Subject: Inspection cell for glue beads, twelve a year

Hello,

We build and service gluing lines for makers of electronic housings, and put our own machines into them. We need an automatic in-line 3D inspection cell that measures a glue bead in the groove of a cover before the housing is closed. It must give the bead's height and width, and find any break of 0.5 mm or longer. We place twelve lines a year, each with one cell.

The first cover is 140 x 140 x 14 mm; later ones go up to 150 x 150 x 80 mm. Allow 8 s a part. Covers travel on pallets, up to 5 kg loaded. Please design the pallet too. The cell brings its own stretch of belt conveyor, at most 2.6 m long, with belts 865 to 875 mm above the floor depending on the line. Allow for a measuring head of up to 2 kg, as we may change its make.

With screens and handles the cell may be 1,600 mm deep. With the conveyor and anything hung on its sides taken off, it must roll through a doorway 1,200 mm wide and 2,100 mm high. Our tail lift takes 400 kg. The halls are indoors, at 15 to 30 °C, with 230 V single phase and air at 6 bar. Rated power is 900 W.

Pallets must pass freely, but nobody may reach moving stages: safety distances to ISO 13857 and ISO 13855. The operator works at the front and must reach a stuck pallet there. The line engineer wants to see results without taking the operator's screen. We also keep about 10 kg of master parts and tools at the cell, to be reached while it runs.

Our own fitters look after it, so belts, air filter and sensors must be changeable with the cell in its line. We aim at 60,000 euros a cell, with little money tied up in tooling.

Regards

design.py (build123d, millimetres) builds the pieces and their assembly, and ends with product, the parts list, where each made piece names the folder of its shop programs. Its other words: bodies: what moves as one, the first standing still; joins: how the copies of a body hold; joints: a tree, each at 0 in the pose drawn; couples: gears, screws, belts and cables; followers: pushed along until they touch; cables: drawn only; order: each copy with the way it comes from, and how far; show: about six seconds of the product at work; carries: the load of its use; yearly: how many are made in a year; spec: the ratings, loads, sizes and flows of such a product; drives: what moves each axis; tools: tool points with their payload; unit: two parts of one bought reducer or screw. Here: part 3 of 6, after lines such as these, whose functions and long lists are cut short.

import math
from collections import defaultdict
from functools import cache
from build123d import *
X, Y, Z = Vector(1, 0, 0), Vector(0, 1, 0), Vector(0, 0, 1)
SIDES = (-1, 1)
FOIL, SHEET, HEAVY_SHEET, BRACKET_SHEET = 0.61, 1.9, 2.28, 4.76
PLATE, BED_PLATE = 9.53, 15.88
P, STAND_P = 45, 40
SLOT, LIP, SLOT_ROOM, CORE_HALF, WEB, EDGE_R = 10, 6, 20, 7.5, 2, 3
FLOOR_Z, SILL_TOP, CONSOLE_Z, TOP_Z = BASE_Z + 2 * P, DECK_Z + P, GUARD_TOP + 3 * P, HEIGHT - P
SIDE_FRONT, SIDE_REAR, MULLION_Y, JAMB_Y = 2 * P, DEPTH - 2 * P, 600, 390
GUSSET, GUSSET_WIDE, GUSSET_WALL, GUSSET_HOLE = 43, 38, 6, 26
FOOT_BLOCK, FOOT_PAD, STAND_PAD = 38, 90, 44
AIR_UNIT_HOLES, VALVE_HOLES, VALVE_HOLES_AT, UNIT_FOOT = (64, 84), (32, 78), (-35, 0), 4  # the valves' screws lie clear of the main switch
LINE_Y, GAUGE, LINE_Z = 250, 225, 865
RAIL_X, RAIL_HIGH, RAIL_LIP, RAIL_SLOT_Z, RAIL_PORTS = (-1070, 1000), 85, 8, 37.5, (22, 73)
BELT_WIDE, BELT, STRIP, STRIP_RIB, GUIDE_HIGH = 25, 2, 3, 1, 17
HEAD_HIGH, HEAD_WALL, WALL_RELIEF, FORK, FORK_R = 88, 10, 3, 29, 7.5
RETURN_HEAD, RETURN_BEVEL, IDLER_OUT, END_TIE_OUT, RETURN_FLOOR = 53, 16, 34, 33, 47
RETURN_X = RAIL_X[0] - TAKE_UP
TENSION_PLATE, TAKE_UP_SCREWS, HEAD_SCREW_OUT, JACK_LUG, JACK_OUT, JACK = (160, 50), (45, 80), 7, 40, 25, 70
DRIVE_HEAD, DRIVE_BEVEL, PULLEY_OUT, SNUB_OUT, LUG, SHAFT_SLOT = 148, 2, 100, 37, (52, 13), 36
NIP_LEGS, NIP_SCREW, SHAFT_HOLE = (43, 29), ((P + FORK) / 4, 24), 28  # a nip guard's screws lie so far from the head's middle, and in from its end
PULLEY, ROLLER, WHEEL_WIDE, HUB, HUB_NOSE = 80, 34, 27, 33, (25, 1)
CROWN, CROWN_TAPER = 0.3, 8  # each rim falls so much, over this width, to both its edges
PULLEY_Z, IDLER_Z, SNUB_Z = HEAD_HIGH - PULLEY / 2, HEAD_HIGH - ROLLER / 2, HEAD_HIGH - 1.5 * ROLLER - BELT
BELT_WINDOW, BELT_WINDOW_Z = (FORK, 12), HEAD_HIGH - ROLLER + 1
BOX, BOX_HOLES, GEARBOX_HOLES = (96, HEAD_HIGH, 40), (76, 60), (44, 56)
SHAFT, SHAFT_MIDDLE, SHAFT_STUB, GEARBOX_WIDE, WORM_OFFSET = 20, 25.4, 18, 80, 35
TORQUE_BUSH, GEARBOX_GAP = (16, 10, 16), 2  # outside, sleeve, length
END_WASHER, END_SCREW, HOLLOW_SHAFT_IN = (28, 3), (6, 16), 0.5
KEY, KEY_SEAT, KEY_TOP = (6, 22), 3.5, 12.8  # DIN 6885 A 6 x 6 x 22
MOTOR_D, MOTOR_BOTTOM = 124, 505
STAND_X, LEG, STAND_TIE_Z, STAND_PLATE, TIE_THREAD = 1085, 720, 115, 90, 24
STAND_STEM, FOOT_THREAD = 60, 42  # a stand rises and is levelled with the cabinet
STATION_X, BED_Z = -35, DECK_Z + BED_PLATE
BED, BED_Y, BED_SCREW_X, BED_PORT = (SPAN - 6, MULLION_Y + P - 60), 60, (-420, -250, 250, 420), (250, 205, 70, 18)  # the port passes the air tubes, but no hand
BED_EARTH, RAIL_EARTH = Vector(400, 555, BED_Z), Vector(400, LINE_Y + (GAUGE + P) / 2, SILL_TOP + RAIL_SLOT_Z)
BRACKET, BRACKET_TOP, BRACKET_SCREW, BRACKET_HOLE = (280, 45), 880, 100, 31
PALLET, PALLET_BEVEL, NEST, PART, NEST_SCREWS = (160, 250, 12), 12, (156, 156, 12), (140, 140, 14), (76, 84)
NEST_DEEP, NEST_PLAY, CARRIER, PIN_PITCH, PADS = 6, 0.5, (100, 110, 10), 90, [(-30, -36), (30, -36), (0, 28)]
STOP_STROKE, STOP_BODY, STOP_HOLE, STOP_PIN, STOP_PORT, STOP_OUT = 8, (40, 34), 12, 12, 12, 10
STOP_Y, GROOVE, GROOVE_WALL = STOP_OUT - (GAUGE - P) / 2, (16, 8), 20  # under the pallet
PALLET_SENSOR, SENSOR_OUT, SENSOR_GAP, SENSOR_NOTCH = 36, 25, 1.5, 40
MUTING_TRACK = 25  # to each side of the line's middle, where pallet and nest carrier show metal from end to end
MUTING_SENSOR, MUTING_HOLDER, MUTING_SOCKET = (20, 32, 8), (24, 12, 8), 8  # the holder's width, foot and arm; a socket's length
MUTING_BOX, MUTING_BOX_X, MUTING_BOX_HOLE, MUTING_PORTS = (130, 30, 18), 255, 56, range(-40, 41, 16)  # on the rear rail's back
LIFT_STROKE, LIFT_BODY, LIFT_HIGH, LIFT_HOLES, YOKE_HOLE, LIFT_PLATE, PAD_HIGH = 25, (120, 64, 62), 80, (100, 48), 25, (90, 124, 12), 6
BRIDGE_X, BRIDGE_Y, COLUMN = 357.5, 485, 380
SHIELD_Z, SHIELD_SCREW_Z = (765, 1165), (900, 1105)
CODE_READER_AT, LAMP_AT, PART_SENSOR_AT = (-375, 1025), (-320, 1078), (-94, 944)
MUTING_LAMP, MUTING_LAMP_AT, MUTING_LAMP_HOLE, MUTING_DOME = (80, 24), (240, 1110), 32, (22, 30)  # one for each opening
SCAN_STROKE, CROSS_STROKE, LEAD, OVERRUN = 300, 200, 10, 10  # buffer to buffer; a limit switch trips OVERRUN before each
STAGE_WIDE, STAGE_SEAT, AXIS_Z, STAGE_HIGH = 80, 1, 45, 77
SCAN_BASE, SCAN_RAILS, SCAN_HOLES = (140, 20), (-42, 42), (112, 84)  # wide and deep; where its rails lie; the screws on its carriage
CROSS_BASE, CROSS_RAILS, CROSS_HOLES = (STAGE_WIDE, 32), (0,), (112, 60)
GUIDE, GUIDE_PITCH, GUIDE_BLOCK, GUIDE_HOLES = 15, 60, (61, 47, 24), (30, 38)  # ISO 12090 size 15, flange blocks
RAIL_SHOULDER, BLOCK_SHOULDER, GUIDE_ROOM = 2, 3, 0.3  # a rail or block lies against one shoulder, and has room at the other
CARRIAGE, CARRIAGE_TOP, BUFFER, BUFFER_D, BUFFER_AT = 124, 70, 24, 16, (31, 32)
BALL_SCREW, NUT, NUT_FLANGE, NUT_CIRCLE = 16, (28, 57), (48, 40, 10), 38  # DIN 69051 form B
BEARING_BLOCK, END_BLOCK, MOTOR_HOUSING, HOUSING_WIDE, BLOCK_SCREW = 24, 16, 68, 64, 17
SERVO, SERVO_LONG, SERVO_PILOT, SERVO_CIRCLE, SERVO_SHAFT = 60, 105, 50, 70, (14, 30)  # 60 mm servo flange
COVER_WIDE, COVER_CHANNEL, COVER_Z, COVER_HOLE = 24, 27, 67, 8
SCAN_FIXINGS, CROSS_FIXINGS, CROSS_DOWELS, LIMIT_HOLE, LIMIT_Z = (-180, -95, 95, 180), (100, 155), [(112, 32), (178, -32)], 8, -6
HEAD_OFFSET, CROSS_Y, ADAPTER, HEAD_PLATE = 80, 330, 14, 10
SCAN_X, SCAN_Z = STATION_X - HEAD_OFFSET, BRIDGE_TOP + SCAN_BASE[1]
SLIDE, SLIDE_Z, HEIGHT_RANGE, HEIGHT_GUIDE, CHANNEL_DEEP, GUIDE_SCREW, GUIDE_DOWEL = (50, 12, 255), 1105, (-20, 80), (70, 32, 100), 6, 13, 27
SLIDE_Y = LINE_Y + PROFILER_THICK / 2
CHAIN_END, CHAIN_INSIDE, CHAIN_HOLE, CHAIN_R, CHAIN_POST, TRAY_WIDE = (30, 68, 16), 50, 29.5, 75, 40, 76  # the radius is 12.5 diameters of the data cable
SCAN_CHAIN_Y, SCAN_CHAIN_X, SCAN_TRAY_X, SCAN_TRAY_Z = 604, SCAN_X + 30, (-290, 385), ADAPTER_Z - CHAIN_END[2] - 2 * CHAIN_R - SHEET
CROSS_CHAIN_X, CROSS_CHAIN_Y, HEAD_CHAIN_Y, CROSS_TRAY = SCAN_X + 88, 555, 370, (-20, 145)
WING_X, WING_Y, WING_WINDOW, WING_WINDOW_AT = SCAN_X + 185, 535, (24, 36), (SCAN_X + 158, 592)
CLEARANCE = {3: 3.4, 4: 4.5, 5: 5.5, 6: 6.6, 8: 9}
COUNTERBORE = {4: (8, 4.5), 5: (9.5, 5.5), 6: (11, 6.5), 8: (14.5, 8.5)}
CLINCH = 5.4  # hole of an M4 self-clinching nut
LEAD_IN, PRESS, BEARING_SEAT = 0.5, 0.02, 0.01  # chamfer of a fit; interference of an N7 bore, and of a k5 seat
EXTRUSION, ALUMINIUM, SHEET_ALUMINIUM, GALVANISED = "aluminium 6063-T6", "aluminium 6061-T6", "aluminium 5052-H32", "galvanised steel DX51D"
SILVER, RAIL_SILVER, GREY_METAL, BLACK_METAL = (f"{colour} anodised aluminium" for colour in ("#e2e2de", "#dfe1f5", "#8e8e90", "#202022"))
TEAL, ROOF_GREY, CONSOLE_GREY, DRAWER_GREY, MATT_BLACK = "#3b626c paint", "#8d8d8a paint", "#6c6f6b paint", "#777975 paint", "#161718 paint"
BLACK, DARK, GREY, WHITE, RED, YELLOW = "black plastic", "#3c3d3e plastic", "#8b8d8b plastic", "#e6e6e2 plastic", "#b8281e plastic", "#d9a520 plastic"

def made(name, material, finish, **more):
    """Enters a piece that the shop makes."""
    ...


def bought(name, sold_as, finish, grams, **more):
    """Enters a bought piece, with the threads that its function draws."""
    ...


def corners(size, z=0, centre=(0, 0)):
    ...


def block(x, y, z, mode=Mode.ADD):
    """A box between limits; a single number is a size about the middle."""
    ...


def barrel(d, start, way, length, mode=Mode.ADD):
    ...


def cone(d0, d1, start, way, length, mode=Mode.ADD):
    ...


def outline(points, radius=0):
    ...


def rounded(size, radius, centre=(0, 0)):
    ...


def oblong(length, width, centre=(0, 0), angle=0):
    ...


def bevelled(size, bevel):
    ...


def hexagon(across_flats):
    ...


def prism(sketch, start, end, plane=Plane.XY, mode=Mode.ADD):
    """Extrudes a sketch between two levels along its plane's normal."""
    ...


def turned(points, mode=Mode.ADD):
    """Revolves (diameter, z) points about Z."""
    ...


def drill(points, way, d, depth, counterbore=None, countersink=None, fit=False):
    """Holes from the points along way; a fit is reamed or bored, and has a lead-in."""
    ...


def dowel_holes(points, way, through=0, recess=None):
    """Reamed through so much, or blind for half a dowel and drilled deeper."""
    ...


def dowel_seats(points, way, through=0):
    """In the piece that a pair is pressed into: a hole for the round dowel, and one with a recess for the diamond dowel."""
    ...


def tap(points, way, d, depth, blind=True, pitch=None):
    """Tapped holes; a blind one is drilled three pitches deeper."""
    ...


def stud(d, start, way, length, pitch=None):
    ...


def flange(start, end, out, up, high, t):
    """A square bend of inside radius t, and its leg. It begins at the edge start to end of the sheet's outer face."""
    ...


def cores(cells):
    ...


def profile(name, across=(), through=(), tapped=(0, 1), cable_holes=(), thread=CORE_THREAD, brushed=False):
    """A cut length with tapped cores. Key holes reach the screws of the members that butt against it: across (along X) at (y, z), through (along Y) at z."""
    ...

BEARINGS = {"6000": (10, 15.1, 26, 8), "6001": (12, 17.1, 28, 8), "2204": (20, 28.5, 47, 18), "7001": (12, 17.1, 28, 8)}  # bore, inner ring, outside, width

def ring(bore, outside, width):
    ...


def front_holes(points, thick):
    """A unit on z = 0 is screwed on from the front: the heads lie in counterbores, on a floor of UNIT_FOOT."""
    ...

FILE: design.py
def fork_room(start, end):
    """The room between a head's cheeks, seen from above."""
    return rounded((end - start + 2 * FORK_R, FORK), FORK_R, ((start + end) / 2 + FORK_R, 0))


def head_wall():
    """The wall at x = 0 passes under the belt's upper strand, and lets its return strand through."""
    block((0, HEAD_WALL + FORK_R), FORK, (HEAD_HIGH - WALL_RELIEF, HEAD_HIGH), Mode.SUBTRACT)
    prism(rounded(BELT_WINDOW, 3, (0, BELT_WINDOW_Z)), 0, HEAD_WALL + FORK_R, Plane.YZ, Mode.SUBTRACT)


@made("Return head", ALUMINIUM, GREY_METAL)
def make_return_head():
    side = [(0, 0), (RETURN_HEAD - RETURN_BEVEL, 0), (RETURN_HEAD, RETURN_BEVEL), (RETURN_HEAD, HEAD_HIGH - 4), (RETURN_HEAD - 4, HEAD_HIGH), (0, HEAD_HIGH)]
    with BuildPart() as part:
        prism(outline(side), -P / 2, P / 2, Plane.XZ)
        prism(fork_room(HEAD_WALL, RETURN_HEAD), RETURN_FLOOR, HEAD_HIGH, mode=Mode.SUBTRACT)
        head_wall()
        drill([(IDLER_OUT, P / 2, IDLER_Z)], -Y, CLEARANCE[6], P)
        drill([(END_TIE_OUT, P / 2, RAIL_SLOT_Z)], -Y, CLEARANCE[8], P)
        for s in SIDES:
            tap([(HEAD_SCREW_OUT, s * P / 2, RAIL_SLOT_Z)], Y * -s, 6, 14)
    return part.part


@made("Tension plate", "mild steel S235", "#a2a39e paint")
def make_tension_plate():
    """It carries a return head along the rail's inner slot, from the head's face at x = 0. The jack screw in its lug pushes on the first spacer.."""
    (long, high), t = TENSION_PLATE, BRACKET_SHEET
    with BuildPart() as part:
        block((-END_TIE_OUT - 15, long - 2 * t), high, (0, t))
        flange((long - 2 * t, -high / 2, 0), (long - 2 * t, high / 2, 0), X, Z, JACK_LUG, t)
        drill([(x, 0) for x in (-END_TIE_OUT, *TAKE_UP_SCREWS)], Z, CLEARANCE[8], t)
        drill([(-HEAD_SCREW_OUT, 0)], Z, CLEARANCE[6], t)
        tap([(long, 0, JACK_OUT)], -X, 8, t, blind=False)
    return part.part


STAND_SCREW, BOX_Z = STAND_X - STAND_P / 2 - GUSSET_HOLE, HEAD_HIGH / 2
BOX_CENTRE = (0, BOX_Z - PULLEY_Z)


@made("Drive head", ALUMINIUM, GREY_METAL)
def make_drive_head():
    b = DRIVE_BEVEL
    side = [(0, 0), (DRIVE_HEAD - b, 0), (DRIVE_HEAD, b), (DRIVE_HEAD, HEAD_HIGH - b), (DRIVE_HEAD - b, HEAD_HIGH), (0, HEAD_HIGH)]
    with BuildPart() as part:
        prism(outline(side), -P / 2, P / 2, Plane.XZ)
        prism(fork_room(HEAD_WALL, DRIVE_HEAD), LUG[1], HEAD_HIGH, mode=Mode.SUBTRACT)
        prism(fork_room(LUG[0], DRIVE_HEAD), 0, LUG[1], mode=Mode.SUBTRACT)
        prism(oblong(DRIVE_HEAD, SHAFT_SLOT, (PULLEY_OUT + (DRIVE_HEAD - SHAFT_SLOT) / 2, PULLEY_Z)), -P / 2, P / 2, Plane.XZ, Mode.SUBTRACT)
        head_wall()
        drill([(0, 0, z) for z in RAIL_PORTS], X, CLEARANCE[8], HEAD_WALL + 1)
        drill([(SNUB_OUT, P / 2, SNUB_Z)], -Y, CLEARANCE[6], P)
        tap([(STAND_SCREW - RAIL_X[1], 0, 0)], Z, 8, LUG[1], blind=False)
        tap([(DRIVE_HEAD - NIP_SCREW[1], s * NIP_SCREW[0], 0) for s in SIDES], Z, 4, 8.5)
        for s in SIDES:
            tap([(c.X, s * P / 2, c.Y) for c in corners(BOX_HOLES, 0, (PULLEY_OUT, BOX_Z))], Y * -s, 6, (P - FORK) / 2, blind=False)
    return part.part


@made("Nip guard", "stainless steel 304", "stainless steel")
def make_nip_guard():
    """It shuts a drive head's fork: below up to the stand plate, above to 3 from the belt. Z points into the head and Y up.
    Its upper leg is a slide pad for leaving pallets, 0.1 under the belt's top, with a ramp at its edge. Screwed from below, it comes off sideways."""
    t = SHEET
    half, top, edge = HEAD_HIGH / 2 - t, HEAD_HIGH / 2 + t, NIP_LEGS[1]
    with BuildPart() as part:
        block(P, 2 * half, (0, t))
        for s, leg in zip(SIDES, NIP_LEGS):
            flange((-P / 2, s * half, 0), (P / 2, s * half, 0), Y * s, Z, leg, t)
        prism(outline([(top - 2, edge + 3), (top + 1, edge - 6), (top + 1, edge + 3)]), -P, P, Plane.YZ, Mode.SUBTRACT)
        drill([(s * NIP_SCREW[0], -top, t + NIP_SCREW[1]) for s in SIDES], Y, CLEARANCE[4], t)
    return part.part


@made("Cheek plate", SHEET_ALUMINIUM, GREY_METAL)
def make_cheek_plate():
    """It shuts the shaft's slot in a drive head's inner cheek.."""
    with BuildPart() as part:
        prism(rounded(BOX, 4, BOX_CENTRE), 0, SHEET)
        drill([(0, 0)], Z, SHAFT_HOLE, SHEET)
        drill(corners(BOX_HOLES, 0, BOX_CENTRE), Z, CLEARANCE[6], SHEET)
    return part.part


SHAFT_SLEEVE = GAUGE - P - 2 * SHEET - 1


@bought("Shaft sleeve", "PVC guard tube 32 x 3, 175 long", GREY, 65, material="PVC")
def make_shaft_sleeve():
    """It rides free on the shaft between the cheek plates, and stops at a touch.."""
    return ring(26, 32, SHAFT_SLEEVE)


def bearing_box(room):
    """Its face on the head is at z = 0, with the shaft on Z."""
    _, _, seat, wide = BEARINGS["2204"]
    prism(rounded(BOX, 4, BOX_CENTRE), 0, BOX[2])
    drill([(0, 0, 0)], Z, seat, wide + 0.5, fit=True)  # the outer ring floats, and takes up the error of the rails' gauge
    drill([(0, 0, 0)], Z, seat - 6, room)
    drill(corners(BOX_HOLES, BOX[2], BOX_CENTRE), -Z, CLEARANCE[6], BOX[2], counterbore=(COUNTERBORE[6][0], 7.5))


@made("Bearing box", ALUMINIUM, GREY_METAL)
def make_bearing_box():
    with BuildPart() as part:
        bearing_box(24)
    return part.part


BUSH_PLACES = [(s * GEARBOX_HOLES[0] / 2, s * GEARBOX_HOLES[1] / 2) for s in SIDES]


@made("Gearbox seat", ALUMINIUM, GREY_METAL)
def make_gearbox_seat():
    """The gearbox hangs on the shaft, and two rubber bushes in this seat take only its torque."""
    with BuildPart() as part:
        bearing_box(BOX[2])
        drill([(-x, y, BOX[2]) for x, y in BUSH_PLACES], -Z, TORQUE_BUSH[0], TORQUE_BUSH[2] + 1)
    return part.part


RUBBER_BUSH = "bonded rubber bush 16 x 16 with a steel sleeve tapped M6, 400 N"


@bought("Torque bush", RUBBER_BUSH, "black rubber", 3, material="rubber")
def make_torque_bush():
    outside, sleeve, long = TORQUE_BUSH
    with BuildPart() as part:
        turned([(sleeve, 0), (outside + 0.4, 0), (outside + 0.4, 2 - long), (outside - 1, -long), (sleeve, -long)])
    return part.part


@bought("Torque bush sleeve", RUBBER_BUSH, "zinc steel", 7)
def make_torque_bush_sleeve():
    _, sleeve, long = TORQUE_BUSH
    with BuildPart() as part:
        barrel(sleeve, (0, 0, GEARBOX_GAP), -Z, long + GEARBOX_GAP)
        tap([(0, 0, GEARBOX_GAP)], -Z, 6, long + GEARBOX_GAP, blind=False)
    return part.part


SHAFT_SHOULDER, PULLEY_BORE = (GAUGE - WHEEL_WIDE) / 2, SHAFT + 0.03
SHAFT_SEAT_END = (GAUGE + P) / 2 + BEARINGS["2204"][3] + 1
GEARBOX_FACE = (GAUGE + P) / 2 + BOX[2] + GEARBOX_GAP
SHAFT_END = GEARBOX_FACE + GEARBOX_WIDE - 1  # short of the hollow shaft's end, so that the washer clamps that
SPACER_START = (GAUGE + P) / 2 + BEARINGS["2204"][3]
SHAFT_SPACER, SPACER_BORE, SPACER_MOUTH = GEARBOX_FACE + HOLLOW_SHAFT_IN - SPACER_START, SHAFT_STUB + 0.2, SHAFT + 1.5
KEYS = [(-GAUGE / 2, SHAFT), (GAUGE / 2, SHAFT), (GEARBOX_FACE + GEARBOX_WIDE / 2, SHAFT_STUB)]


def shaft_profile():
    c, seat = LEAD_IN, SHAFT + BEARING_SEAT
    front = [(seat - 2 * c, -SHAFT_SEAT_END), (seat, c - SHAFT_SEAT_END), (seat, -SHAFT_SHOULDER), (SHAFT_MIDDLE, -SHAFT_SHOULDER)]
    rear = [(SHAFT_STUB - 2 * c, SHAFT_END), (SHAFT_STUB, SHAFT_END - c), (SHAFT_STUB, SHAFT_SEAT_END), (seat - 2 * c, SHAFT_SEAT_END), (seat, SHAFT_SEAT_END - c), (seat, SHAFT_SHOULDER), (SHAFT_MIDDLE, SHAFT_SHOULDER)]
    return front, rear


@made("Drive shaft", "steel C45", "blackened steel")
def make_drive_shaft():
    front, rear = shaft_profile()
    with BuildPart() as part:
        turned([(0, -SHAFT_SEAT_END), *front, *reversed(rear), (0, SHAFT_END)])
        for z, d in KEYS:
            prism(oblong(KEY[1], KEY[0], (0, z), 90), d / 2 - KEY_SEAT, d, Plane.YZ, Mode.SUBTRACT)
        tap([(0, 0, SHAFT_END)], -Z, END_SCREW[0], END_SCREW[1])
    return part.part


@made("Shaft spacer", "free-cutting steel 11SMnPb30", "blackened steel")
def make_shaft_spacer():
    """The end screw clamps the gearbox's hollow shaft on it, and through it the bearing's inner ring and the pulley. Its mouth clears the end of the bearing's seat.."""
    outside = HUB_NOSE[0]
    with BuildPart() as part:
        turned([(SPACER_MOUTH, 0), (outside, 0), (outside, SHAFT_SPACER), (SPACER_BORE, SHAFT_SPACER), (SPACER_BORE, (SPACER_MOUTH - SPACER_BORE) / 2)])
    return part.part


@bought("End washer", "shaft end washer 6.6 x 28 x 3", "zinc steel", 14)
def make_end_washer():
    return ring(CLEARANCE[END_SCREW[0]], *END_WASHER)


@bought("Key", "parallel key DIN 6885 A 6 x 6 x 22", "steel", 6)
def make_key():
    with BuildPart() as part:
        prism(oblong(KEY[1], KEY[0], angle=90), 0, KEY[0], Plane.YZ)
    return part.part


def crown_edge(d):
    """One edge of a crowned rim: diameters, and how far they lie in from its face."""
    edge = d - 2 * CROWN
    return [(edge - 2 * LEAD_IN, 0), (edge, LEAD_IN), (d, CROWN_TAPER)]


def crowned_rim(d):
    half = [(across, inward - WHEEL_WIDE / 2) for across, inward in crown_edge(d)]
    return half + [(across, -z) for across, z in reversed(half)]


@made("Drive pulley", ALUMINIUM, "aluminium")
def make_drive_pulley():
    """The nose of its hub, towards Z, bears on the bearing's inner ring."""
    half, (nose, high) = WHEEL_WIDE / 2, HUB_NOSE
    with BuildPart() as part:
        turned([(0, -half), *crowned_rim(PULLEY), (HUB, half), (HUB, P / 2 - high), (nose, P / 2 - high), (nose, P / 2), (0, P / 2)])
        drill([(0, 0, -half)], Z, PULLEY_BORE, half + P / 2, fit=True)
        block((0, KEY_TOP), KEY[0], 2 * P, Mode.SUBTRACT)
    return part.part


ROLLER_BORE, SLEEVE_COLLAR = 24, 16
ROLLER_SHOULDER = WHEEL_WIDE / 2 - BEARINGS["6001"][3]
ROLLER_SEAT, SLEEVE_SEAT = BEARINGS["6001"][2] - PRESS, BEARINGS["6001"][0] + BEARING_SEAT


@made("Roller", ALUMINIUM, "aluminium")
def make_roller():
    half, wide = WHEEL_WIDE / 2, BEARINGS["6001"][3]
    with BuildPart() as part:
        turned([(ROLLER_BORE, -half), *crowned_rim(ROLLER), (ROLLER_BORE, half)])
        for s in SIDES:
            drill([(0, 0, s * half)], Z * -s, ROLLER_SEAT, wide, fit=True)
    return part.part


@made("Roller sleeve", "free-cutting steel 11SMnPb30", "blackened steel")
def make_roller_sleeve():
    seat, half, c = SLEEVE_SEAT, FORK / 2, LEAD_IN
    end = [(CLEARANCE[6], half), (seat - 2 * c, half), (seat, half - c), (seat, ROLLER_SHOULDER), (SLEEVE_COLLAR, ROLLER_SHOULDER)]
    with BuildPart() as part:
        turned(end + [(d, -z) for d, z in reversed(end)])
    return part.part


IDLER_AT, SNUB_AT, PULLEY_AT = (RETURN_X - IDLER_OUT, SILL_TOP + IDLER_Z), (RAIL_X[1] + SNUB_OUT, SILL_TOP + SNUB_Z), (RAIL_X[1] + PULLEY_OUT, SILL_TOP + PULLEY_Z)


def belt_face(out):
    """What a line encloses that runs round the wheels, out from the belt's inner face."""
    idler, snub, pulley = Vector(IDLER_AT), Vector(SNUB_AT), Vector(PULLEY_AT)
    r_idler, r_snub, r_pulley = ROLLER / 2 + out, ROLLER / 2 + BELT - out, PULLEY / 2 + out
    apart = pulley - snub
    turn = math.atan2(apart.Y, apart.X) + math.acos((r_snub + r_pulley) / apart.length)
    way = Vector(math.cos(turn), math.sin(turn))
    with BuildSketch() as face:
        with BuildLine():
            Line(idler + Y * r_idler, pulley + Y * r_pulley)
            ThreePointArc(pulley + Y * r_pulley, pulley + X * r_pulley, pulley - way * r_pulley)
            Line(pulley - way * r_pulley, snub + way * r_snub)
            ThreePointArc(snub + way * r_snub, snub + (way + Y).normalized() * r_snub, snub + Y * r_snub)
            Line(snub + Y * r_snub, idler - Y * r_idler)
            ThreePointArc(idler - Y * r_idler, idler - X * r_idler, idler + Y * r_idler)
        make_face()
    return face.sketch


@bought("Belt", "antistatic polyamide flat belt 25 x 2 for rollers from 30, open length with skived ends, hot-spliced in place", "#a9abbd plastic", 260, material="rubber")
def make_belt():
    with BuildPart() as part:
        prism(belt_face(BELT), -BELT_WIDE / 2, BELT_WIDE / 2, Plane.XZ)
        prism(belt_face(0), -BELT_WIDE / 2, BELT_WIDE / 2, Plane.XZ, Mode.SUBTRACT)
    return part.part


GEARMOTOR = "three-phase geared motor 230 V 90 W 1400 rpm with worm gearbox 30:1, hollow shaft 18"
WORM_WHEEL = (54, 16)
GEARBOX_LOW, MOTOR_LOW = -62, MOTOR_BOTTOM - PULLEY_AT[1]


@bought("Gearbox", GEARMOTOR, "#c8cadb paint", 1700)
def make_gearbox():
    """The hollow shaft lies along Y from the mounting face, and the worm stands upright."""
    with BuildPart() as part:
        prism(rounded((106, 80), 10, (-13, -4)), -GEARBOX_WIDE, 0, Plane.XZ)
        barrel(52, (-WORM_OFFSET, GEARBOX_WIDE / 2, GEARBOX_LOW), Z, 98)
        barrel(GEARBOX_WIDE, (-WORM_OFFSET, GEARBOX_WIDE / 2, GEARBOX_LOW), Z, 9)
        drill([(0, 0, 0)], Y, 30.1, GEARBOX_WIDE)
        barrel(WORM_WHEEL[0] + 2, (0, (GEARBOX_WIDE - WORM_WHEEL[1]) / 2 - 0.05, 0), Y, WORM_WHEEL[1] + 0.1, Mode.SUBTRACT)
        drill([(c.X, GEARBOX_WIDE, c.Y) for c in corners(GEARBOX_HOLES)], -Y, CLEARANCE[6], GEARBOX_WIDE, counterbore=(11, 12))
    return part.part


@bought("Gearbox shaft", GEARMOTOR, "steel", 450)
def make_gearbox_shaft():
    with BuildPart() as part:
        barrel(30, (0, HOLLOW_SHAFT_IN, 0), Y, GEARBOX_WIDE - HOLLOW_SHAFT_IN)
        barrel(WORM_WHEEL[0], (0, (GEARBOX_WIDE - WORM_WHEEL[1]) / 2, 0), Y, WORM_WHEEL[1])
        drill([(0, 0, 0)], Y, SHAFT_STUB, GEARBOX_WIDE)
        block(KEY[0], (0, GEARBOX_WIDE), (0, KEY_TOP - 1), Mode.SUBTRACT)
    return part.part


@bought("Conveyor motor", GEARMOTOR, "#4b4c4e paint", 3600)
def make_conveyor_motor():
    """On Z, from the gearbox's flange down: finned frame, fan cowl and terminal box."""
    top, cowl = GEARBOX_LOW, MOTOR_LOW + 72
    with BuildPart() as part:
        turned([(0, top), (GEARBOX_WIDE, top), (GEARBOX_WIDE, top - 10), (MOTOR_D - 20, top - 26), (MOTOR_D - 20, cowl), (MOTOR_D, cowl), (MOTOR_D, MOTOR_LOW + 12), (MOTOR_D - 20, MOTOR_LOW), (0, MOTOR_LOW)])
        with Locations((0, 0, cowl)):
            with PolarLocations(MOTOR_D / 2 - 7, 24):
                Box(10, 3, top - 36 - cowl, align=(Align.CENTER, Align.CENTER, Align.MIN))
        prism(rounded((76, 66), 8, (0, cowl + 63)), -MOTOR_D / 2 - 68, -MOTOR_D / 2 + 24, Plane.YZ)
        barrel(20, (-MOTOR_D / 2 - 28, 0, cowl + 96), Z, 18)
    return part.part


@made("Stand leg", EXTRUSION, SILVER)
def make_stand_leg():
    return profile("Stand leg", through=[STAND_TIE_Z - (SILL_TOP - PLATE - LEG)], thread=FOOT_THREAD, brushed=True)


@made("Stand tie", EXTRUSION, SILVER)
def make_stand_tie():
    return profile("Stand tie")


@made("Stand plate", ALUMINIUM, SILVER)
def make_stand_plate():
    """The legs stand at x = 0, and X points to the cabinet."""
    with BuildPart() as part:
        prism(rounded((STAND_PLATE, GAUGE + STAND_P), 3, ((STAND_PLATE - STAND_P) / 2, 0)), -PLATE, 0)
        drill([(0, s * GAUGE / 2) for s in SIDES], -Z, CLEARANCE[8], PLATE, countersink=17.92)
        drill([(STAND_X - STAND_SCREW, s * GAUGE / 2) for s in SIDES], -Z, CLEARANCE[8], PLATE)
        tap([(0, s * ((GAUGE - STAND_P) / 2 - GUSSET_HOLE)) for s in SIDES], -Z, 8, PLATE, blind=False)
    return part.part


@bought("Stand foot", f"levelling foot M8 x {STAND_STEM}, pad 44", "zinc steel", 77)
def make_stand_foot():
    with BuildPart() as part:
        turned([(0, 0), (STAND_PAD, 0), (STAND_PAD, 6), (18, 14), (0, 14)])
        prism(hexagon(13), 14, 20)
        stud(8, (0, 0, 20), Z, STAND_STEM)
    return part.part



STOP = "pallet stop: single-acting pneumatic cylinder, bore 20, stroke 8, spring up, damped"
STOP_TOP = LINE_Z + STOP_STROKE - 2 - SILL_TOP - RAIL_SLOT_Z


@bought("Stop cylinder", STOP, BLACK, 150)
def make_stop_cylinder():
    """Its screws lie along Y in the rail's slot."""
    with BuildPart() as part:
        prism(rounded(STOP_BODY, 3, (0, STOP_BODY[1] / 2)), -20, 40)
        with Locations((0, STOP_OUT)):
            block(STOP_PIN + 0.1, STOP_PIN + 0.1, (20 - STOP_STROKE, 40), Mode.SUBTRACT)
            block(STOP_PIN + 4.1, STOP_PIN + 0.1, (20 - STOP_STROKE, 26), Mode.SUBTRACT)
        barrel(10, (0, STOP_BODY[1], -STOP_PORT), Y, 6)
        drill([(s * STOP_HOLE, 0, 0) for s in SIDES], Y, CLEARANCE[6], STOP_BODY[1])
    return part.part


@bought("Stop plunger", STOP, "steel", 45)
def make_stop_plunger():
    with BuildPart() as part:
        with Locations((0, STOP_OUT)):
            block(STOP_PIN, STOP_PIN, (20, STOP_TOP))
            block(STOP_PIN + 4, STOP_PIN, (20, 26))
    return part.part


@bought("Pallet sensor", "inductive sensor 24 V PNP, 4 mm range on all metals, M8 plug, in a slot holder", GREY, 45)
def make_pallet_sensor():
    with BuildPart() as part:
        prism(rounded((24, PALLET_SENSOR), 2, (0, PALLET_SENSOR / 2)), -14, 30)
        barrel(12, (0, SENSOR_OUT, 30), Z, LINE_Z - SENSOR_GAP - SILL_TOP - RAIL_SLOT_Z - 30)
        barrel(9, (0, SENSOR_OUT, -14), -Z, 8)
        block(24, (-2, 0), SLOT - 0.2)
        drill([(0, -2, 0)], Y, CLEARANCE[6], PALLET_SENSOR + 2)
    return part.part


@bought("Muting sensor", "flat inductive sensor 24 V PNP, 20 x 32 x 8, 8 mm range on all metals, M8 plug, on a slot holder", GREY, 70)
def make_muting_sensor():
    """It looks up at a passing pallet, and through the pallet's window at the nest carrier; a hand doesn't switch it. Its screw lies along Y in the rail's slot."""
    (wide, long, thick), (holder, foot, arm) = MUTING_SENSOR, MUTING_HOLDER
    out, seat = (GAUGE - P) / 2 - MUTING_TRACK, LINE_Z - SENSOR_GAP - SILL_TOP - RAIL_SLOT_Z - thick
    tip = out + wide / 2
    with BuildPart() as part:
        prism(rounded((holder, foot), 2, (0, foot / 2)), -14, seat)
        prism(rounded((holder, tip), 2, (0, tip / 2)), seat - arm, seat)
        prism(rounded((wide, long), 2, (0, tip - long / 2)), seat, seat + thick)
        barrel(9, (0, out, seat - arm), -Z, MUTING_SOCKET)
        block(holder, (-2, 0), SLOT - 0.2)
        drill([(0, -2, 0)], Y, CLEARANCE[6], foot + 2)
    return part.part


@bought("Muting box", "passive distribution box 24 V, five M8 sockets and one eight-pin plug, for slot 10", BLACK, 90)
def make_muting_box():
    """It lies on a slot at z = 0, and its sockets look along Y."""
    long, wide, thick = MUTING_BOX
    with BuildPart() as part:
        prism(rounded((long, wide), 3), 0, thick)
        block(long, SLOT - 0.2, (-2, 0))
        for x in MUTING_PORTS:
            barrel(9, (x, wide / 2, thick / 2), Y, MUTING_SOCKET)
        drill([(s * MUTING_BOX_HOLE, 0, thick) for s in SIDES], -Z, CLEARANCE[5], thick + 2)
    return part.part


def bracket_feet(side):
    return [(STATION_X + s * BRACKET_SCREW, LINE_Y + side * ((GAUGE + P) / 2 + BRACKET_HOLE)) for s in SIDES]


def column_cores():
    return [(s * BRIDGE_X, BRIDGE_Y + y) for s in SIDES for _, y in cores(2)]


BED_SCREWS = [(x, y) for x in BED_SCREW_X for y in (SIDE_FRONT + P / 2, MULLION_Y + P / 2)]


@made("Base plate", ALUMINIUM, "aluminium")
def make_base_plate():
    with BuildPart() as part:
        prism(rounded(BED, 8, (0, BED_Y + BED[1] / 2)), -BED_PLATE, 0)
        prism(oblong(*BED_PORT[2:], BED_PORT[:2]), -BED_PLATE, 0, mode=Mode.SUBTRACT)
        drill(BED_SCREWS + column_cores(), -Z, CLEARANCE[8], BED_PLATE)
        tap(bracket_feet(-1) + bracket_feet(1) + [(s * BRIDGE_X, BRIDGE_Y + P + GUSSET_HOLE) for s in SIDES], -Z, 8, BED_PLATE, blind=False)
        tap(corners(LIFT_HOLES, 0, (STATION_X, LINE_Y)), -Z, 6, BED_PLATE, blind=False)
        tap([(BED_EARTH.X, BED_EARTH.Y)], -Z, 4, BED_PLATE, blind=False)
    return part.part


@made("Station bracket", "mild steel S235", "#a2a39e paint")
def make_station_bracket():
    """Its back lies on the rail at y = 0, and its foot points along Y."""
    long, foot = BRACKET
    t = BRACKET_SHEET
    with BuildPart() as part:
        block(long, (0, t), (2 * t, BRACKET_TOP - BED_Z))
        flange((-long / 2, 0, 2 * t), (long / 2, 0, 2 * t), -Z, Y, foot, t)
        drill([(s * BRACKET_SCREW, BRACKET_HOLE, 0) for s in SIDES], Z, CLEARANCE[8], t)
        drill([(s * BRACKET_SCREW, 0, SILL_TOP + RAIL_SLOT_Z - BED_Z) for s in SIDES], Y, CLEARANCE[8], t)
    return part.part


LIFT = "guided pneumatic cylinder, bore 40, stroke 25, with wiper, two restrictors and two reed switches"
LIFT_RODS = [(-42, 16), (0, 16), (42, 16)]


@bought("Lift cylinder", LIFT, "aluminium", 1100)
def make_lift_cylinder():
    with BuildPart() as part:
        prism(rounded(LIFT_BODY, 4), 0, LIFT_BODY[2])
        for x, d in LIFT_RODS:
            barrel(d + 0.1, (x, 0, 4), Z, LIFT_BODY[2], Mode.SUBTRACT)
        barrel(40.1, (0, 0, 4), Z, LIFT_STROKE + 12, Mode.SUBTRACT)
        for z in (12, 24):
            barrel(10, (LIFT_BODY[0] / 2, 0, z), X, 14)
        drill(corners(LIFT_HOLES, LIFT_BODY[2]), -Z, CLEARANCE[6], LIFT_BODY[2], counterbore=(11, 14))
    return part.part


@bought("Lift rod", LIFT, "steel", 620)
def make_lift_rod():
    with BuildPart() as part:
        prism(rounded((LIFT_BODY[0] - 4, 32), 4), LIFT_HIGH - 10, LIFT_HIGH)
        for x, d in LIFT_RODS:
            barrel(d, (x, 0, 6), Z, LIFT_HIGH - 12)
        barrel(40, (0, 0, 4), Z, 12)
        tap([(s * YOKE_HOLE, 0, LIFT_HIGH) for s in SIDES], -Z, 6, 10, blind=False)
    return part.part


PINS = [(0, s * PIN_PITCH / 2) for s in SIDES]
PIN, BUSH, BUSH_HEAD = 8, 12, (15, 3)  # DIN 172 A 8 x 10


@made("Lift plate", ALUMINIUM, BLACK_METAL)
def make_lift_plate():
    thick = LIFT_PLATE[2]
    with BuildPart() as part:
        prism(rounded(LIFT_PLATE, 8), -thick, 0)
        drill([(s * YOKE_HOLE, 0) for s in SIDES], -Z, CLEARANCE[6], thick, counterbore=COUNTERBORE[6])
        drill(PINS, -Z, PIN, thick, fit=True)
        tap(PADS, -Z, 6, thick, blind=False)
    return part.part


def locator():
    """A collar at z = 0 between the tapered pin and a tapped shank, which a screw draws into the plate."""
    d, top = PIN - 0.02, PAD_HIGH + 8
    turned([(0, -10), (PIN - 1, -10), (PIN - 0.01, -9), (PIN - 0.01, 0), (12, 0), (12, 3), (d, 3), (d, top - 3), (d - 3, top), (0, top)])
    tap([(0, 0, -10)], Z, 5, 8)


@bought("Round pin", "shouldered locating pin 8 g6, tapped M5, hardened", "steel", 8)
def make_round_pin():
    with BuildPart() as part:
        locator()
    return part.part


@bought("Diamond pin", "shouldered diamond locating pin 8 g6, tapped M5, hardened", "steel", 7)
def make_diamond_pin():
    with BuildPart() as part:
        locator()
        for s in SIDES:
            prism(outline([(-4, s), (0, s * 3.2), (4, s), (4, s * 6), (-4, s * 6)]), 3, 20, mode=Mode.SUBTRACT)
    return part.part


@bought("Rest pad", "hexagon rest pad 13 x 6 with M6 stud, hardened", "steel", 8)
def make_rest_pad():
    with BuildPart() as part:
        prism(hexagon(13), 0, PAD_HIGH - 1)
        cone(13, 12, (0, 0, PAD_HIGH - 1), Z, 1)
        stud(6, (0, 0, 0), -Z, 9)
    return part.part


@made("Pallet", ALUMINIUM, GREY_METAL)
def make_pallet():
    """It runs either way round. Once the front wall has passed, after 35 mm, a stop can rise in the groove and catch the pallet that follows, even if they touch.
    The notch on the sensors' track tells when: it clears the pre-stop's sensor from 38 to 66 mm, and the station's from 48 to 76."""
    with BuildPart() as part:
        prism(bevelled(PALLET, PALLET_BEVEL), 0, PALLET[2])
        prism(rounded(CARRIER, 10), 0, PALLET[2], mode=Mode.SUBTRACT)
        for s in SIDES:
            prism(oblong(PALLET[0], GROOVE[0], (-s * GROOVE_WALL, s * STOP_Y)), 0, GROOVE[1], mode=Mode.SUBTRACT)
        block(SENSOR_NOTCH, 2 * abs(STOP_Y), (0, GROOVE[1]), Mode.SUBTRACT)
    return part.part


@made("Nest carrier", ALUMINIUM, "aluminium")
def make_nest_carrier():
    """It floats in the pallet's window, so that the lift's pins alone locate it."""
    with BuildPart() as part:
        prism(rounded((CARRIER[0] - NEST_PLAY, CARRIER[1] - NEST_PLAY), 10), 0, CARRIER[2])
        drill(PINS, Z, BUSH, CARRIER[2], fit=True)
        drill([(x, y, CARRIER[2]) for x, y in PINS], -Z, BUSH_HEAD[0] + 1, BUSH_HEAD[1])
        tap(corners(NEST_SCREWS), Z, 4, CARRIER[2], blind=False)
    return part.part


@bought("Pallet bush", "headed drill bush DIN 172 A 8 x 10, hardened", "steel", 6)
def make_pallet_bush():
    """Its head is shut in between the carrier and the nest."""
    d, head, neck = BUSH + PRESS, BUSH_HEAD[0], CARRIER[2] - BUSH_HEAD[1]
    with BuildPart() as part:
        turned([(PIN + 1, 0), (BUSH - 1, 0), (d, 1), (d, neck), (head, neck), (head, CARRIER[2]), (PIN + 0.02, CARRIER[2]), (PIN + 0.02, 0.5)])
    return part.part


@made("Nest", "acetal (POM)", GREY)
def make_nest():
    with BuildPart() as part:
        prism(rounded(NEST, 12), 0, NEST[2])
        prism(rounded((PART[0] + NEST_PLAY, PART[1] + NEST_PLAY), 10), NEST[2] - NEST_DEEP, NEST[2], mode=Mode.SUBTRACT)
        drill(corners(NEST_SCREWS, NEST[2] - NEST_DEEP), -Z, CLEARANCE[4], NEST[2] - NEST_DEEP, countersink=8.96)
    return part.part


@bought("Workpiece", "customer's cover with a glue bead in its groove", "#9a9b98 paint", 260, prop=True)
def make_workpiece():
    with BuildPart() as part:
        prism(rounded(PART, 10), 0, PART[2])
        prism(rounded((PART[0] - 6, PART[1] - 6), 7), PART[2] - 3, PART[2], mode=Mode.SUBTRACT)
        prism(rounded((PART[0] - 14, PART[1] - 14), 4), PART[2] - 3, PART[2])
        prism(rounded((PART[0] - 20, PART[1] - 20), 3), 3, PART[2], mode=Mode.SUBTRACT)
    return part.part


@made("Bridge column", EXTRUSION, BLACK_METAL)
def make_bridge_column():
    return profile("Bridge column")


@made("Bridge beam", EXTRUSION, BLACK_METAL)
def make_bridge_beam():
    return profile("Bridge beam", across=[(y, z) for _, y in cores(2) for z in (P / 2, 2 * BRIDGE_X + P / 2)], tapped=())


SHIELD_SCREWS = [(s * BRIDGE_X, z) for s in SIDES for z in SHIELD_SCREW_Z]
SHIELD_UNITS = [("Code reader", CODE_READER_AT), ("Bar lamp", LAMP_AT), ("Part sensor", PART_SENSOR_AT), *(("Muting lamp", (s * MUTING_LAMP_AT[0], MUTING_LAMP_AT[1])) for s in SIDES)]
SHIELD_HOLES = {"Code reader": [(-24, 26), (52, 0)], "Bar lamp": [(-110, 0), (110, 0)], "Part sensor": [(0, 45), (0, 110)], "Muting lamp": [(s * MUTING_LAMP_HOLE, 0) for s in SIDES]}
SHIELD_SOCKETS = {"Code reader": [(68, -14), (68, 14)], "Bar lamp": [(118, 0)], "Part sensor": [(11, 10)], "Muting lamp": [(MUTING_DOME[0] / 2 - 1, 0)]}  # they look to the right
SOCKET_OUT, SHIELD_PORT, PORT_OFFSET = 12, 20, 45  # each lead passes the shield by a grommet beside its socket, wide enough for an M12 plug


def shield_places(unit):
    """A unit's screws and its sockets, as (x, z)."""
    name, (x, z) = unit
    return [[(x + u, z + v) for u, v in points] for points in (SHIELD_HOLES[name], SHIELD_SOCKETS[name])]


@made("Light shield", SHEET_ALUMINIUM, MATT_BLACK)
def make_light_shield():
    """Y is the height above the floor. What it carries is screwed and plugged from the front."""
    with BuildPart() as part:
        prism(rounded((BED[0], SHIELD_Z[1] - SHIELD_Z[0]), 3, (0, sum(SHIELD_Z) / 2)), 0, SHEET)
        drill(SHIELD_SCREWS, Z, CLEARANCE[5], SHEET)
        for screws, sockets in map(shield_places, SHIELD_UNITS):
            drill(screws, Z, CLINCH, SHEET)
            drill([(x + PORT_OFFSET, z) for x, z in sockets], Z, SHIELD_PORT, SHEET)
    return part.part


@bought("Shield grommet", "rubber grommet for a hole of 20, bore 17", "black rubber", 1, material="rubber EPDM")
def make_shield_grommet():
    with BuildPart() as part:
        turned([(17, -2), (SHIELD_PORT + 5, -2), (SHIELD_PORT + 5, 0), (SHIELD_PORT + 0.3, 0), (SHIELD_PORT + 0.3, SHEET + 1), (17, SHEET + 1)])
    return part.part


def shield_sockets(name, d):
    for u, v in SHIELD_SOCKETS[name]:
        barrel(d, (u, v, SOCKET_OUT), X, 10)


@bought("Code reader", "2D code reader 24 V 4 W, M12 plugs for Ethernet and for supply and trigger", "#6f706e paint", 220)
def make_code_reader():
    """Its window looks down on the belts at 45 degrees."""
    with BuildPart() as part:
        prism(outline([(35, 0), (35, 36), (-11, 36), (-35, 12), (-35, 0)], 3), -32, 32, Plane.YZ)
        block((32, 68), 50, (0, 22))
        barrel(24, (0, -23, 24), (Y - Z).normalized(), 2, Mode.SUBTRACT)
        shield_sockets("Code reader", 12)
        front_holes(SHIELD_HOLES["Code reader"], 36)
    return part.part


@bought("Bar lamp", "LED bar lamp 24 V 4 W, M8 plug", "#8a8a8c paint", 150)
def make_bar_lamp():
    with BuildPart() as part:
        prism(rounded((236, 16), 3), 0, 24)
        shield_sockets("Bar lamp", 8)
        front_holes(SHIELD_HOLES["Bar lamp"], 24)
    return part.part


@bought("Part sensor", "diffuse light sensor 24 V PNP with background suppression, M8 plug, on a mounting bar", "#8a8a8c paint", 110)
def make_part_sensor():
    """Its lens looks down at the part's side, midway between the nest's rim and the part's top."""
    with BuildPart() as part:
        prism(outline([(25, 0), (25, 22), (-3, 22), (-25, 14), (-25, 0)], 2), -11, 11, Plane.YZ)
        block(12, (0, 125), (0, 12))
        barrel(12, (0, -14, 18), Vector(0, 8, -22).normalized(), 1, Mode.SUBTRACT)
        shield_sockets("Part sensor", 8)
        front_holes(SHIELD_HOLES["Part sensor"], 12)
    return part.part

@bought("Muting lamp", "LED muting lamp 24 V 1 W with a white dome, M8 plug", WHITE, 40)
def make_muting_lamp():
    """It is seen through the side openings, and is lit while its curtain is muted."""
    dome, high = MUTING_DOME
    with BuildPart() as part:
        prism(rounded(MUTING_LAMP, 3), 0, UNIT_FOOT)
        barrel(dome, (0, 0, 0), Z, high)
        fillet(part.edges().sort_by(Axis.Z)[-1], 8)
        shield_sockets("Muting lamp", 8)
        drill(SHIELD_HOLES["Muting lamp"], Z, CLEARANCE[4], UNIT_FOOT)
    return part.part


# Ball-screw stages: X along the travel towards the motor, z = 0 under the rail

SERVO_HOLE = SERVO_CIRCLE / 2 * math.sin(math.radians(45))
NUT_HOLE = NUT_CIRCLE / 2 * math.sin(math.radians(45))
BLOCK_X = [s * (CARRIAGE - GUIDE_BLOCK[0]) / 2 for s in SIDES]
FIXED_WALL, FREE_WALL, SPIGOT, SHIM, JOURNAL = 6, 3, 1.5, 0.5, BEARINGS["6000"][3] - 0.3


def reach(stroke):
    """From the middle of the stroke to the blocks at its ends."""
    return (stroke + CARRIAGE) / 2 + BUFFER


def round_axis(x, half):
    return [Vector(x, c.X, AXIS_Z + c.Y) for c in corners((2 * half, 2 * half))]


def rail_screws(stroke):
    count = (stroke + CARRIAGE) // GUIDE_PITCH + 1
    return [GUIDE_PITCH * (k - (count - 1) / 2) for k in range(count)]


def block_screws(stroke):
    return [(x, s * BLOCK_SCREW) for x in (-reach(stroke) - END_BLOCK / 2, reach(stroke) + BEARING_BLOCK / 2) for s in SIDES]


def cover_screws(stroke):
    return [(x, s * COVER_HOLE) for x, _ in block_screws(stroke)[::2] for s in SIDES]


def limit_places(stroke):
    return [s * ((stroke + CARRIAGE) / 2 - OVERRUN) for s in SIDES]


def base_screws(fixings):
    return [(x, s * P / 2) for x in fixings for s in SIDES]


def block_dowels(stroke):
    return [(x, 0, -STAGE_SEAT) for x, _ in block_screws(stroke)[::2]]


def guide_seat(y, wide):
    """The flanks of a groove for a rail or block at y. It is pushed against the first while its screws are tightened."""
    return y - wide / 2, y + wide / 2 + GUIDE_ROOM


def stage_base(stroke, size, rails, fixings, dowels=()):
    """One flank of each groove sets its rail straight. The ends of the land and a dowel each set the screw's two blocks in line with them."""
    end, (wide, deep) = reach(stroke), size
    with BuildPart() as part:
        block((-end - END_BLOCK, end + BEARING_BLOCK), wide, (-deep, -STAGE_SEAT))
        block(2 * end, wide, (-STAGE_SEAT, RAIL_SHOULDER))
        for y in rails:
            block(2 * end, guide_seat(y, GUIDE), (0, RAIL_SHOULDER), Mode.SUBTRACT)
        tap([(x, y) for x in rail_screws(stroke) for y in rails], -Z, 4, 12)
        drill([(x, y, RAIL_SHOULDER) for x, y in base_screws(fixings)], -Z, CLEARANCE[6], deep + RAIL_SHOULDER, counterbore=COUNTERBORE[6])
        drill([(x, y, -deep) for x, y in block_screws(stroke)], Z, CLEARANCE[6], deep - STAGE_SEAT, counterbore=COUNTERBORE[6])
        dowel_holes(block_dowels(stroke), -Z)
        dowel_holes([(x, y, RAIL_SHOULDER) for x, y in dowels], -Z, deep + RAIL_SHOULDER)
        tap([(x + s * LIMIT_HOLE / 2, wide / 2, LIMIT_Z) for x in limit_places(stroke) for s in SIDES], -Y, 3, 5)
    return part.part


@made("Scan base", ALUMINIUM, "aluminium")
def make_scan_base():
    return stage_base(SCAN_STROKE, SCAN_BASE, SCAN_RAILS, SCAN_FIXINGS)


@made("Cross base", ALUMINIUM, "aluminium")
def make_cross_base():
    """It is the arm that carries the sensor: 80 x 34 in section."""
    return stage_base(CROSS_STROKE, CROSS_BASE, CROSS_RAILS, CROSS_FIXINGS, CROSS_DOWELS)


def guide_rail(stroke):
    with BuildPart() as part:
        block(stroke + CARRIAGE + 20, GUIDE, (0, GUIDE))
        for s in SIDES:
            block(2 * reach(stroke), (s * (GUIDE / 2 - 2), s * GUIDE), (6, 11), Mode.SUBTRACT)
        drill([(x, 0, GUIDE) for x in rail_screws(stroke)], -Z, CLEARANCE[4], GUIDE, counterbore=(7.5, 5.3))
    return part.part


@bought("Scan guideway", "linear guide rail size 15, 444 long", "steel", 640)
def make_scan_guideway():
    return guide_rail(SCAN_STROKE)


@bought("Cross guideway", "linear guide rail size 15, 344 long", "steel", 500)
def make_cross_guideway():
    return guide_rail(CROSS_STROKE)


@bought("Guide block", "sealed linear guide ball block size 15, flanged, preloaded", "steel", 170)
def make_guide_block():
    long, wide, high = GUIDE_BLOCK
    with BuildPart() as part:
        block(long, 34, (4.3, high - 2))
        block(40, wide, (high - 9, high))
        block(long, GUIDE + 0.1, (0, 6.1), Mode.SUBTRACT)
        block(long, GUIDE - 3.9, (0, 11), Mode.SUBTRACT)
        block(long, GUIDE + 0.1, (10.9, GUIDE + 0.05), Mode.SUBTRACT)
        tap(corners(GUIDE_HOLES, high), -Z, 5, 9, blind=False)
    return part.part


def ball_screw(stroke):
    """Ends for a 6000 bearing that a washer clamps, and for two 7001, a locknut and a coupling."""
    free, fixed = -reach(stroke) - FREE_WALL - 1, reach(stroke) + FIXED_WALL
    with BuildPart() as part:
        barrel(BALL_SCREW, (free, 0, 0), X, fixed - free)
        barrel(10, (free, 0, 0), -X, JOURNAL)
        tap([(free - JOURNAL, 0, 0)], X, 5, 11)
        barrel(12, (fixed, 0, 0), X, 16)
        stud(12, (fixed + 16, 0, 0), X, 14, pitch=1)
        barrel(10, (fixed + 30, 0, 0), X, 17)
    return part.part


def ball_nut():
    """Its flange bears on x = 0."""
    with BuildPart() as part:
        barrel(NUT_FLANGE[0], (0, 0, 0), X, NUT_FLANGE[2])
        block(4 * NUT_FLANGE[2], 2 * NUT_FLANGE[0], NUT_FLANGE[1], Mode.INTERSECT)
        barrel(NUT[0] - 0.02, (0, 0, 0), -X, NUT[1] - NUT_FLANGE[2])
        barrel(BALL_SCREW + 0.1, (NUT_FLANGE[2], 0, 0), -X, NUT[1], Mode.SUBTRACT)
        spare = [Vector(NUT_FLANGE[2], s * NUT_CIRCLE / 2, 0) for s in SIDES]
        drill([p - Z * AXIS_Z for p in round_axis(NUT_FLANGE[2], NUT_HOLE)] + spare, -X, CLEARANCE[5], NUT_FLANGE[2], counterbore=(9, 3))
    return part.part


SCAN_SCREW, CROSS_SCREW = "ball screw 16 x 10 C5 with flange nut, 537 long", "ball screw 16 x 10 C5 with flange nut, 437 long"


@bought("Scan screw", SCAN_SCREW, "steel", 720)
def make_scan_screw():
    return ball_screw(SCAN_STROKE)


@bought("Scan nut", SCAN_SCREW, "steel", 230)
def make_scan_nut():
    return ball_nut()


@bought("Cross screw", CROSS_SCREW, "steel", 580)
def make_cross_screw():
    return ball_screw(CROSS_STROKE)


@bought("Cross nut", CROSS_SCREW, "steel", 230)
def make_cross_nut():
    return ball_nut()


CARRIAGE_SINK = 9


def carriage_screws(rails):
    return [c for x in BLOCK_X for y in rails for c in corners(GUIDE_HOLES, CARRIAGE_TOP, (x, y))]


def carriage_dowels(pattern):
    return [Vector(x, -s * pattern[1] / 2, CARRIAGE_TOP) for s, x in zip(SIDES, BLOCK_X)]


def block_channels(rails):
    """One flank locates the carriage on the first rail's blocks; a second rail's have room on both sides."""
    wide = GUIDE_BLOCK[1]
    return [guide_seat(rails[0], wide)] + [(y - wide / 2 - GUIDE_ROOM, y + wide / 2 + GUIDE_ROOM) for y in rails[1:]]


def carriage(wide, rails, pattern):
    seat = GUIDE_BLOCK[2]
    with BuildPart() as part:
        block(CARRIAGE, wide, (seat - BLOCK_SHOULDER, CARRIAGE_TOP))
        for channel in block_channels(rails):
            block(CARRIAGE, channel, (0, seat), Mode.SUBTRACT)
        block(CARRIAGE, COVER_CHANNEL, (COVER_Z - 1, CARRIAGE_TOP), Mode.SUBTRACT)
        drill([(CARRIAGE / 2, 0, AXIS_Z)], -X, NUT[0], NUT[1] - 8, fit=True)
        drill([(CARRIAGE / 2, 0, AXIS_Z)], -X, 20, CARRIAGE)
        tap(round_axis(CARRIAGE / 2, NUT_HOLE), -X, 5, 10.5)
        drill(carriage_screws(rails), -Z, CLEARANCE[5], CARRIAGE_TOP - seat, counterbore=(COUNTERBORE[5][0], CARRIAGE_SINK))
        tap(corners(pattern, CARRIAGE_TOP), -Z, 5, 14)
        dowel_seats(carriage_dowels(pattern), -Z)
    return part.part


@made("Scan carriage", ALUMINIUM, BLACK_METAL)
def make_scan_carriage():
    return carriage(SCAN_BASE[0], SCAN_RAILS, SCAN_HOLES)


@made("Carriage", ALUMINIUM, BLACK_METAL)
def make_carriage():
    return carriage(CROSS_BASE[0], CROSS_RAILS, CROSS_HOLES)


def end_support(thick):
    """A block on the base whose face at x = 0 looks at the carriage."""
    block((0, thick), STAGE_WIDE, (-STAGE_SEAT, STAGE_HIGH))
    block((0, thick), COVER_CHANNEL, (COVER_Z, STAGE_HIGH), Mode.SUBTRACT)
    tap([(thick / 2, s * BLOCK_SCREW, -STAGE_SEAT) for s in SIDES], Z, 6, 14.5)
    dowel_holes([(thick / 2, 0, -STAGE_SEAT)], Z)
    tap([(thick / 2, s * COVER_HOLE, COVER_Z) for s in SIDES], -Z, 3, 6.3)
    tap([(0, s * BUFFER_AT[0], BUFFER_AT[1]) for s in SIDES], X, 6, 10)


@made("Bearing block", ALUMINIUM, BLACK_METAL)
def make_bearing_block():
    with BuildPart() as part:
        end_support(BEARING_BLOCK)
        drill([(BEARING_BLOCK, 0, AXIS_Z)], -X, BEARINGS["7001"][2], BEARING_BLOCK - FIXED_WALL, fit=True)
        drill([(BEARING_BLOCK, 0, AXIS_Z)], -X, 23, BEARING_BLOCK)
        drill(round_axis(0, SERVO_HOLE), X, CLEARANCE[5], BEARING_BLOCK, counterbore=COUNTERBORE[5])
    return part.part


@made("End block", ALUMINIUM, BLACK_METAL)
def make_end_block():
    with BuildPart() as part:
        end_support(END_BLOCK)
        drill([(END_BLOCK, 0, AXIS_Z)], -X, BEARINGS["6000"][2], END_BLOCK - FREE_WALL, fit=True)
        drill([(END_BLOCK, 0, AXIS_Z)], -X, 21, END_BLOCK)
    return part.part


HOUSING_ROOM, HOUSING_WINDOW, HOUSING_BORE, SPIGOT_D = 40, (40, 22), 23, BEARINGS["7001"][2] - 0.04


@made("Motor housing", ALUMINIUM, BLACK_METAL)
def make_motor_housing():
    """On Z: its spigot and a shim hold the two bearings, and the servo's pilot sits in its top."""
    square = 2 * SERVO_HOLE
    with BuildPart() as part:
        prism(rounded((HOUSING_WIDE, HOUSING_WIDE), 3), 0, MOTOR_HOUSING)
        barrel(SPIGOT_D, (0, 0, 0), -Z, SPIGOT)
        drill([(0, 0, MOTOR_HOUSING)], -Z, SERVO_PILOT, 4, fit=True)
        drill([(0, 0, MOTOR_HOUSING)], -Z, HOUSING_ROOM, MOTOR_HOUSING - 8)
        drill([(0, 0, MOTOR_HOUSING)], -Z, HOUSING_BORE, MOTOR_HOUSING + SPIGOT)
        prism(rounded(HOUSING_WINDOW[::-1], 6, (0, MOTOR_HOUSING / 2)), -HOUSING_WIDE / 2, 0, Plane.XZ, Mode.SUBTRACT)  # reaches the coupling's clamp screws
        tap(corners((square, square), MOTOR_HOUSING), -Z, 5, 13)
        tap(corners((square, square)), Z, 5, 13)
    return part.part


@bought("Shim ring", "shim ring DIN 988 20 x 28 x 0.5", "steel", 1.2)
def make_shim_ring():
    """Its gauge is picked 0.05 over the measured gap, so that the spigot clamps both outer rings of the matched pair, which lies face to face."""
    return ring(20.1, 27.9, SHIM)


@bought("Bearing locknut", "precision locknut M12 x 1 with locking screw", "blackened steel", 14)
def make_bearing_locknut():
    with BuildPart() as part:
        barrel(16.6, (0, 0, 0), Z, 2)
        prism(hexagon(17), 2, 10)
        tap([(0, 0, 0)], Z, 12, 10, blind=False, pitch=1)
    return part.part


COUPLING = 40


@bought("Coupling", "bellows coupling 32 x 40 with clamp hubs, bores 10 and 14, 4 N m", "aluminium", 60)
def make_coupling():
    folds = [(d, 13 + 2 * k + z) for k in range(7) for d, z in ((26, 0), (30, 1))]
    with BuildPart() as part:
        turned([(10, 0), (32, 0), (32, 13), *folds, (26, 27), (32, 27), (32, COUPLING), (14, COUPLING), (14, 20), (10, 20)])
    return part.part


SERVO_MOTOR = "AC servo motor 230 V 200 W, 0.64 N m, 1.9 N m peak, 3000 rpm, absolute encoder"
SERVO_FLANGE, SERVO_PLUGS = 8, (55, 90)


@bought("Servo stator", SERVO_MOTOR, "#232426 paint", 700)
def make_servo_stator():
    """Its flange is at z = 0, the body lies towards Z and the plugs towards Y."""
    with BuildPart() as part:
        prism(rounded((SERVO, SERVO), 4), 0, SERVO_LONG)
        with Locations((0, 0, SERVO_FLANGE)):
            with GridLocations(SERVO, SERVO, 2, 2):
                Cylinder(13, SERVO_LONG, align=(Align.CENTER, Align.CENTER, Align.MIN), mode=Mode.SUBTRACT)
        barrel(SERVO_PILOT - 0.02, (0, 0, 0), -Z, 3)
        for z in SERVO_PLUGS:
            block(20, (SERVO / 2, SERVO / 2 + 14), (z - 9, z + 9))
        barrel(SERVO_SHAFT[0] + 0.1, (0, 0, -3), Z, 83, Mode.SUBTRACT)
        barrel(27, (0, 0, 14), Z, 52, Mode.SUBTRACT)
        drill(corners((2 * SERVO_HOLE, 2 * SERVO_HOLE)), Z, CLEARANCE[5], SERVO_FLANGE)
    return part.part


@bought("Servo rotor", SERVO_MOTOR, "steel", 260)
def make_servo_rotor():
    with BuildPart() as part:
        barrel(SERVO_SHAFT[0], (0, 0, -SERVO_SHAFT[1]), Z, SERVO_SHAFT[1] + 79)
        barrel(26, (0, 0, 14.1), Z, 51.8)
    return part.part


@bought("Buffer", "polyurethane buffer 16 x 24, 80 Shore A, 170 N/mm, M6 stud", "black rubber", 9)
def make_buffer():
    """A pair stops the slide from full speed against peak thrust in 8 of the 12 mm that lie before the nut's screws."""
    with BuildPart() as part:
        turned([(0, 0), (BUFFER_D, 0), (BUFFER_D, BUFFER - 2), (BUFFER_D - 3, BUFFER), (0, BUFFER)])
        stud(6, (0, 0, 0), -Z, 8)
    return part.part


LIMIT_THICK = 8


@bought("Limit switch", "inductive limit switch 24 V NC, 3 mm range on all metals, block", "#d2691e plastic", 15)
def make_limit_switch():
    """Screwed along Y to the base's edge; its head looks at the carriage."""
    with BuildPart() as part:
        block(18, (0, LIMIT_THICK), (-5, 6))
        block(18, (1, LIMIT_THICK), (6, 44))
        drill([(s * LIMIT_HOLE / 2, 0, 0) for s in SIDES], Y, CLEARANCE[3], LIMIT_THICK)
    return part.part


def cover_strip(stroke):
    end = reach(stroke)
    with BuildPart() as part:
        prism(rounded((2 * end + END_BLOCK + BEARING_BLOCK - 2, COVER_WIDE), 2, ((BEARING_BLOCK - END_BLOCK) / 2, 0)), 0, FOIL)
        drill(cover_screws(stroke), Z, CLEARANCE[3], FOIL)
    return part.part


@made("Scan cover", "stainless steel 304", "stainless steel")
def make_scan_cover():
    return cover_strip(SCAN_STROKE)


@made("Cross cover", "stainless steel 304", "stainless steel")
def make_cross_cover():
    return cover_strip(CROSS_STROKE)




def on_cross(points):
    """Where points of the cross stage lie, seen from above."""
    return [(SCAN_X - point.Y, CROSS_Y + point.X) for point in map(Vector, points)]


CROSS_SCREWS = on_cross(base_screws(CROSS_FIXINGS))
SCAN_CHAIN_SCREWS = [(SCAN_CHAIN_X, SCAN_CHAIN_Y + s * CHAIN_HOLE) for s in SIDES]
CROSS_CHAIN_SCREWS = [(CROSS_CHAIN_X + s * CHAIN_HOLE, CROSS_CHAIN_Y) for s in SIDES]
HEAD_CHAIN_SCREWS = [(CROSS_CHAIN_X + s * CHAIN_HOLE, HEAD_CHAIN_Y) for s in SIDES]
GUIDE_Y = SLIDE_Y + SLIDE[1] - CHANNEL_DEEP
GUIDE_SCREWS, GUIDE_DOWELS = ([(STATION_X + s * x, GUIDE_Y + HEIGHT_GUIDE[1] - 12) for s in SIDES] for x in (GUIDE_SCREW, GUIDE_DOWEL))
NOTCH_R = 8
ADAPTER_NOTCH = (SCAN_X + CARRIAGE / 2 + 3, WING_X), (BRIDGE_Y - SCAN_BASE[0] / 2, WING_Y)  # passes the bearing block
HEAD_NOTCH = (SCAN_X + STAGE_WIDE / 2 + 3, CROSS_CHAIN_X + CHAIN_HOLE + 10), (CROSS_Y - CARRIAGE / 2 - 3, GUIDE_Y + CHANNEL_DEEP + 4)  # passes the height slide


def notched_plate(left, rear, notch, thick):
    """A plate whose front right corner is cut away; its top is at z = 0."""
    (near, right), (front, step) = notch
    prism(outline([(left, front), (near, front), (near, step), (right, step), (right, rear), (left, rear)], NOTCH_R), -thick, 0)
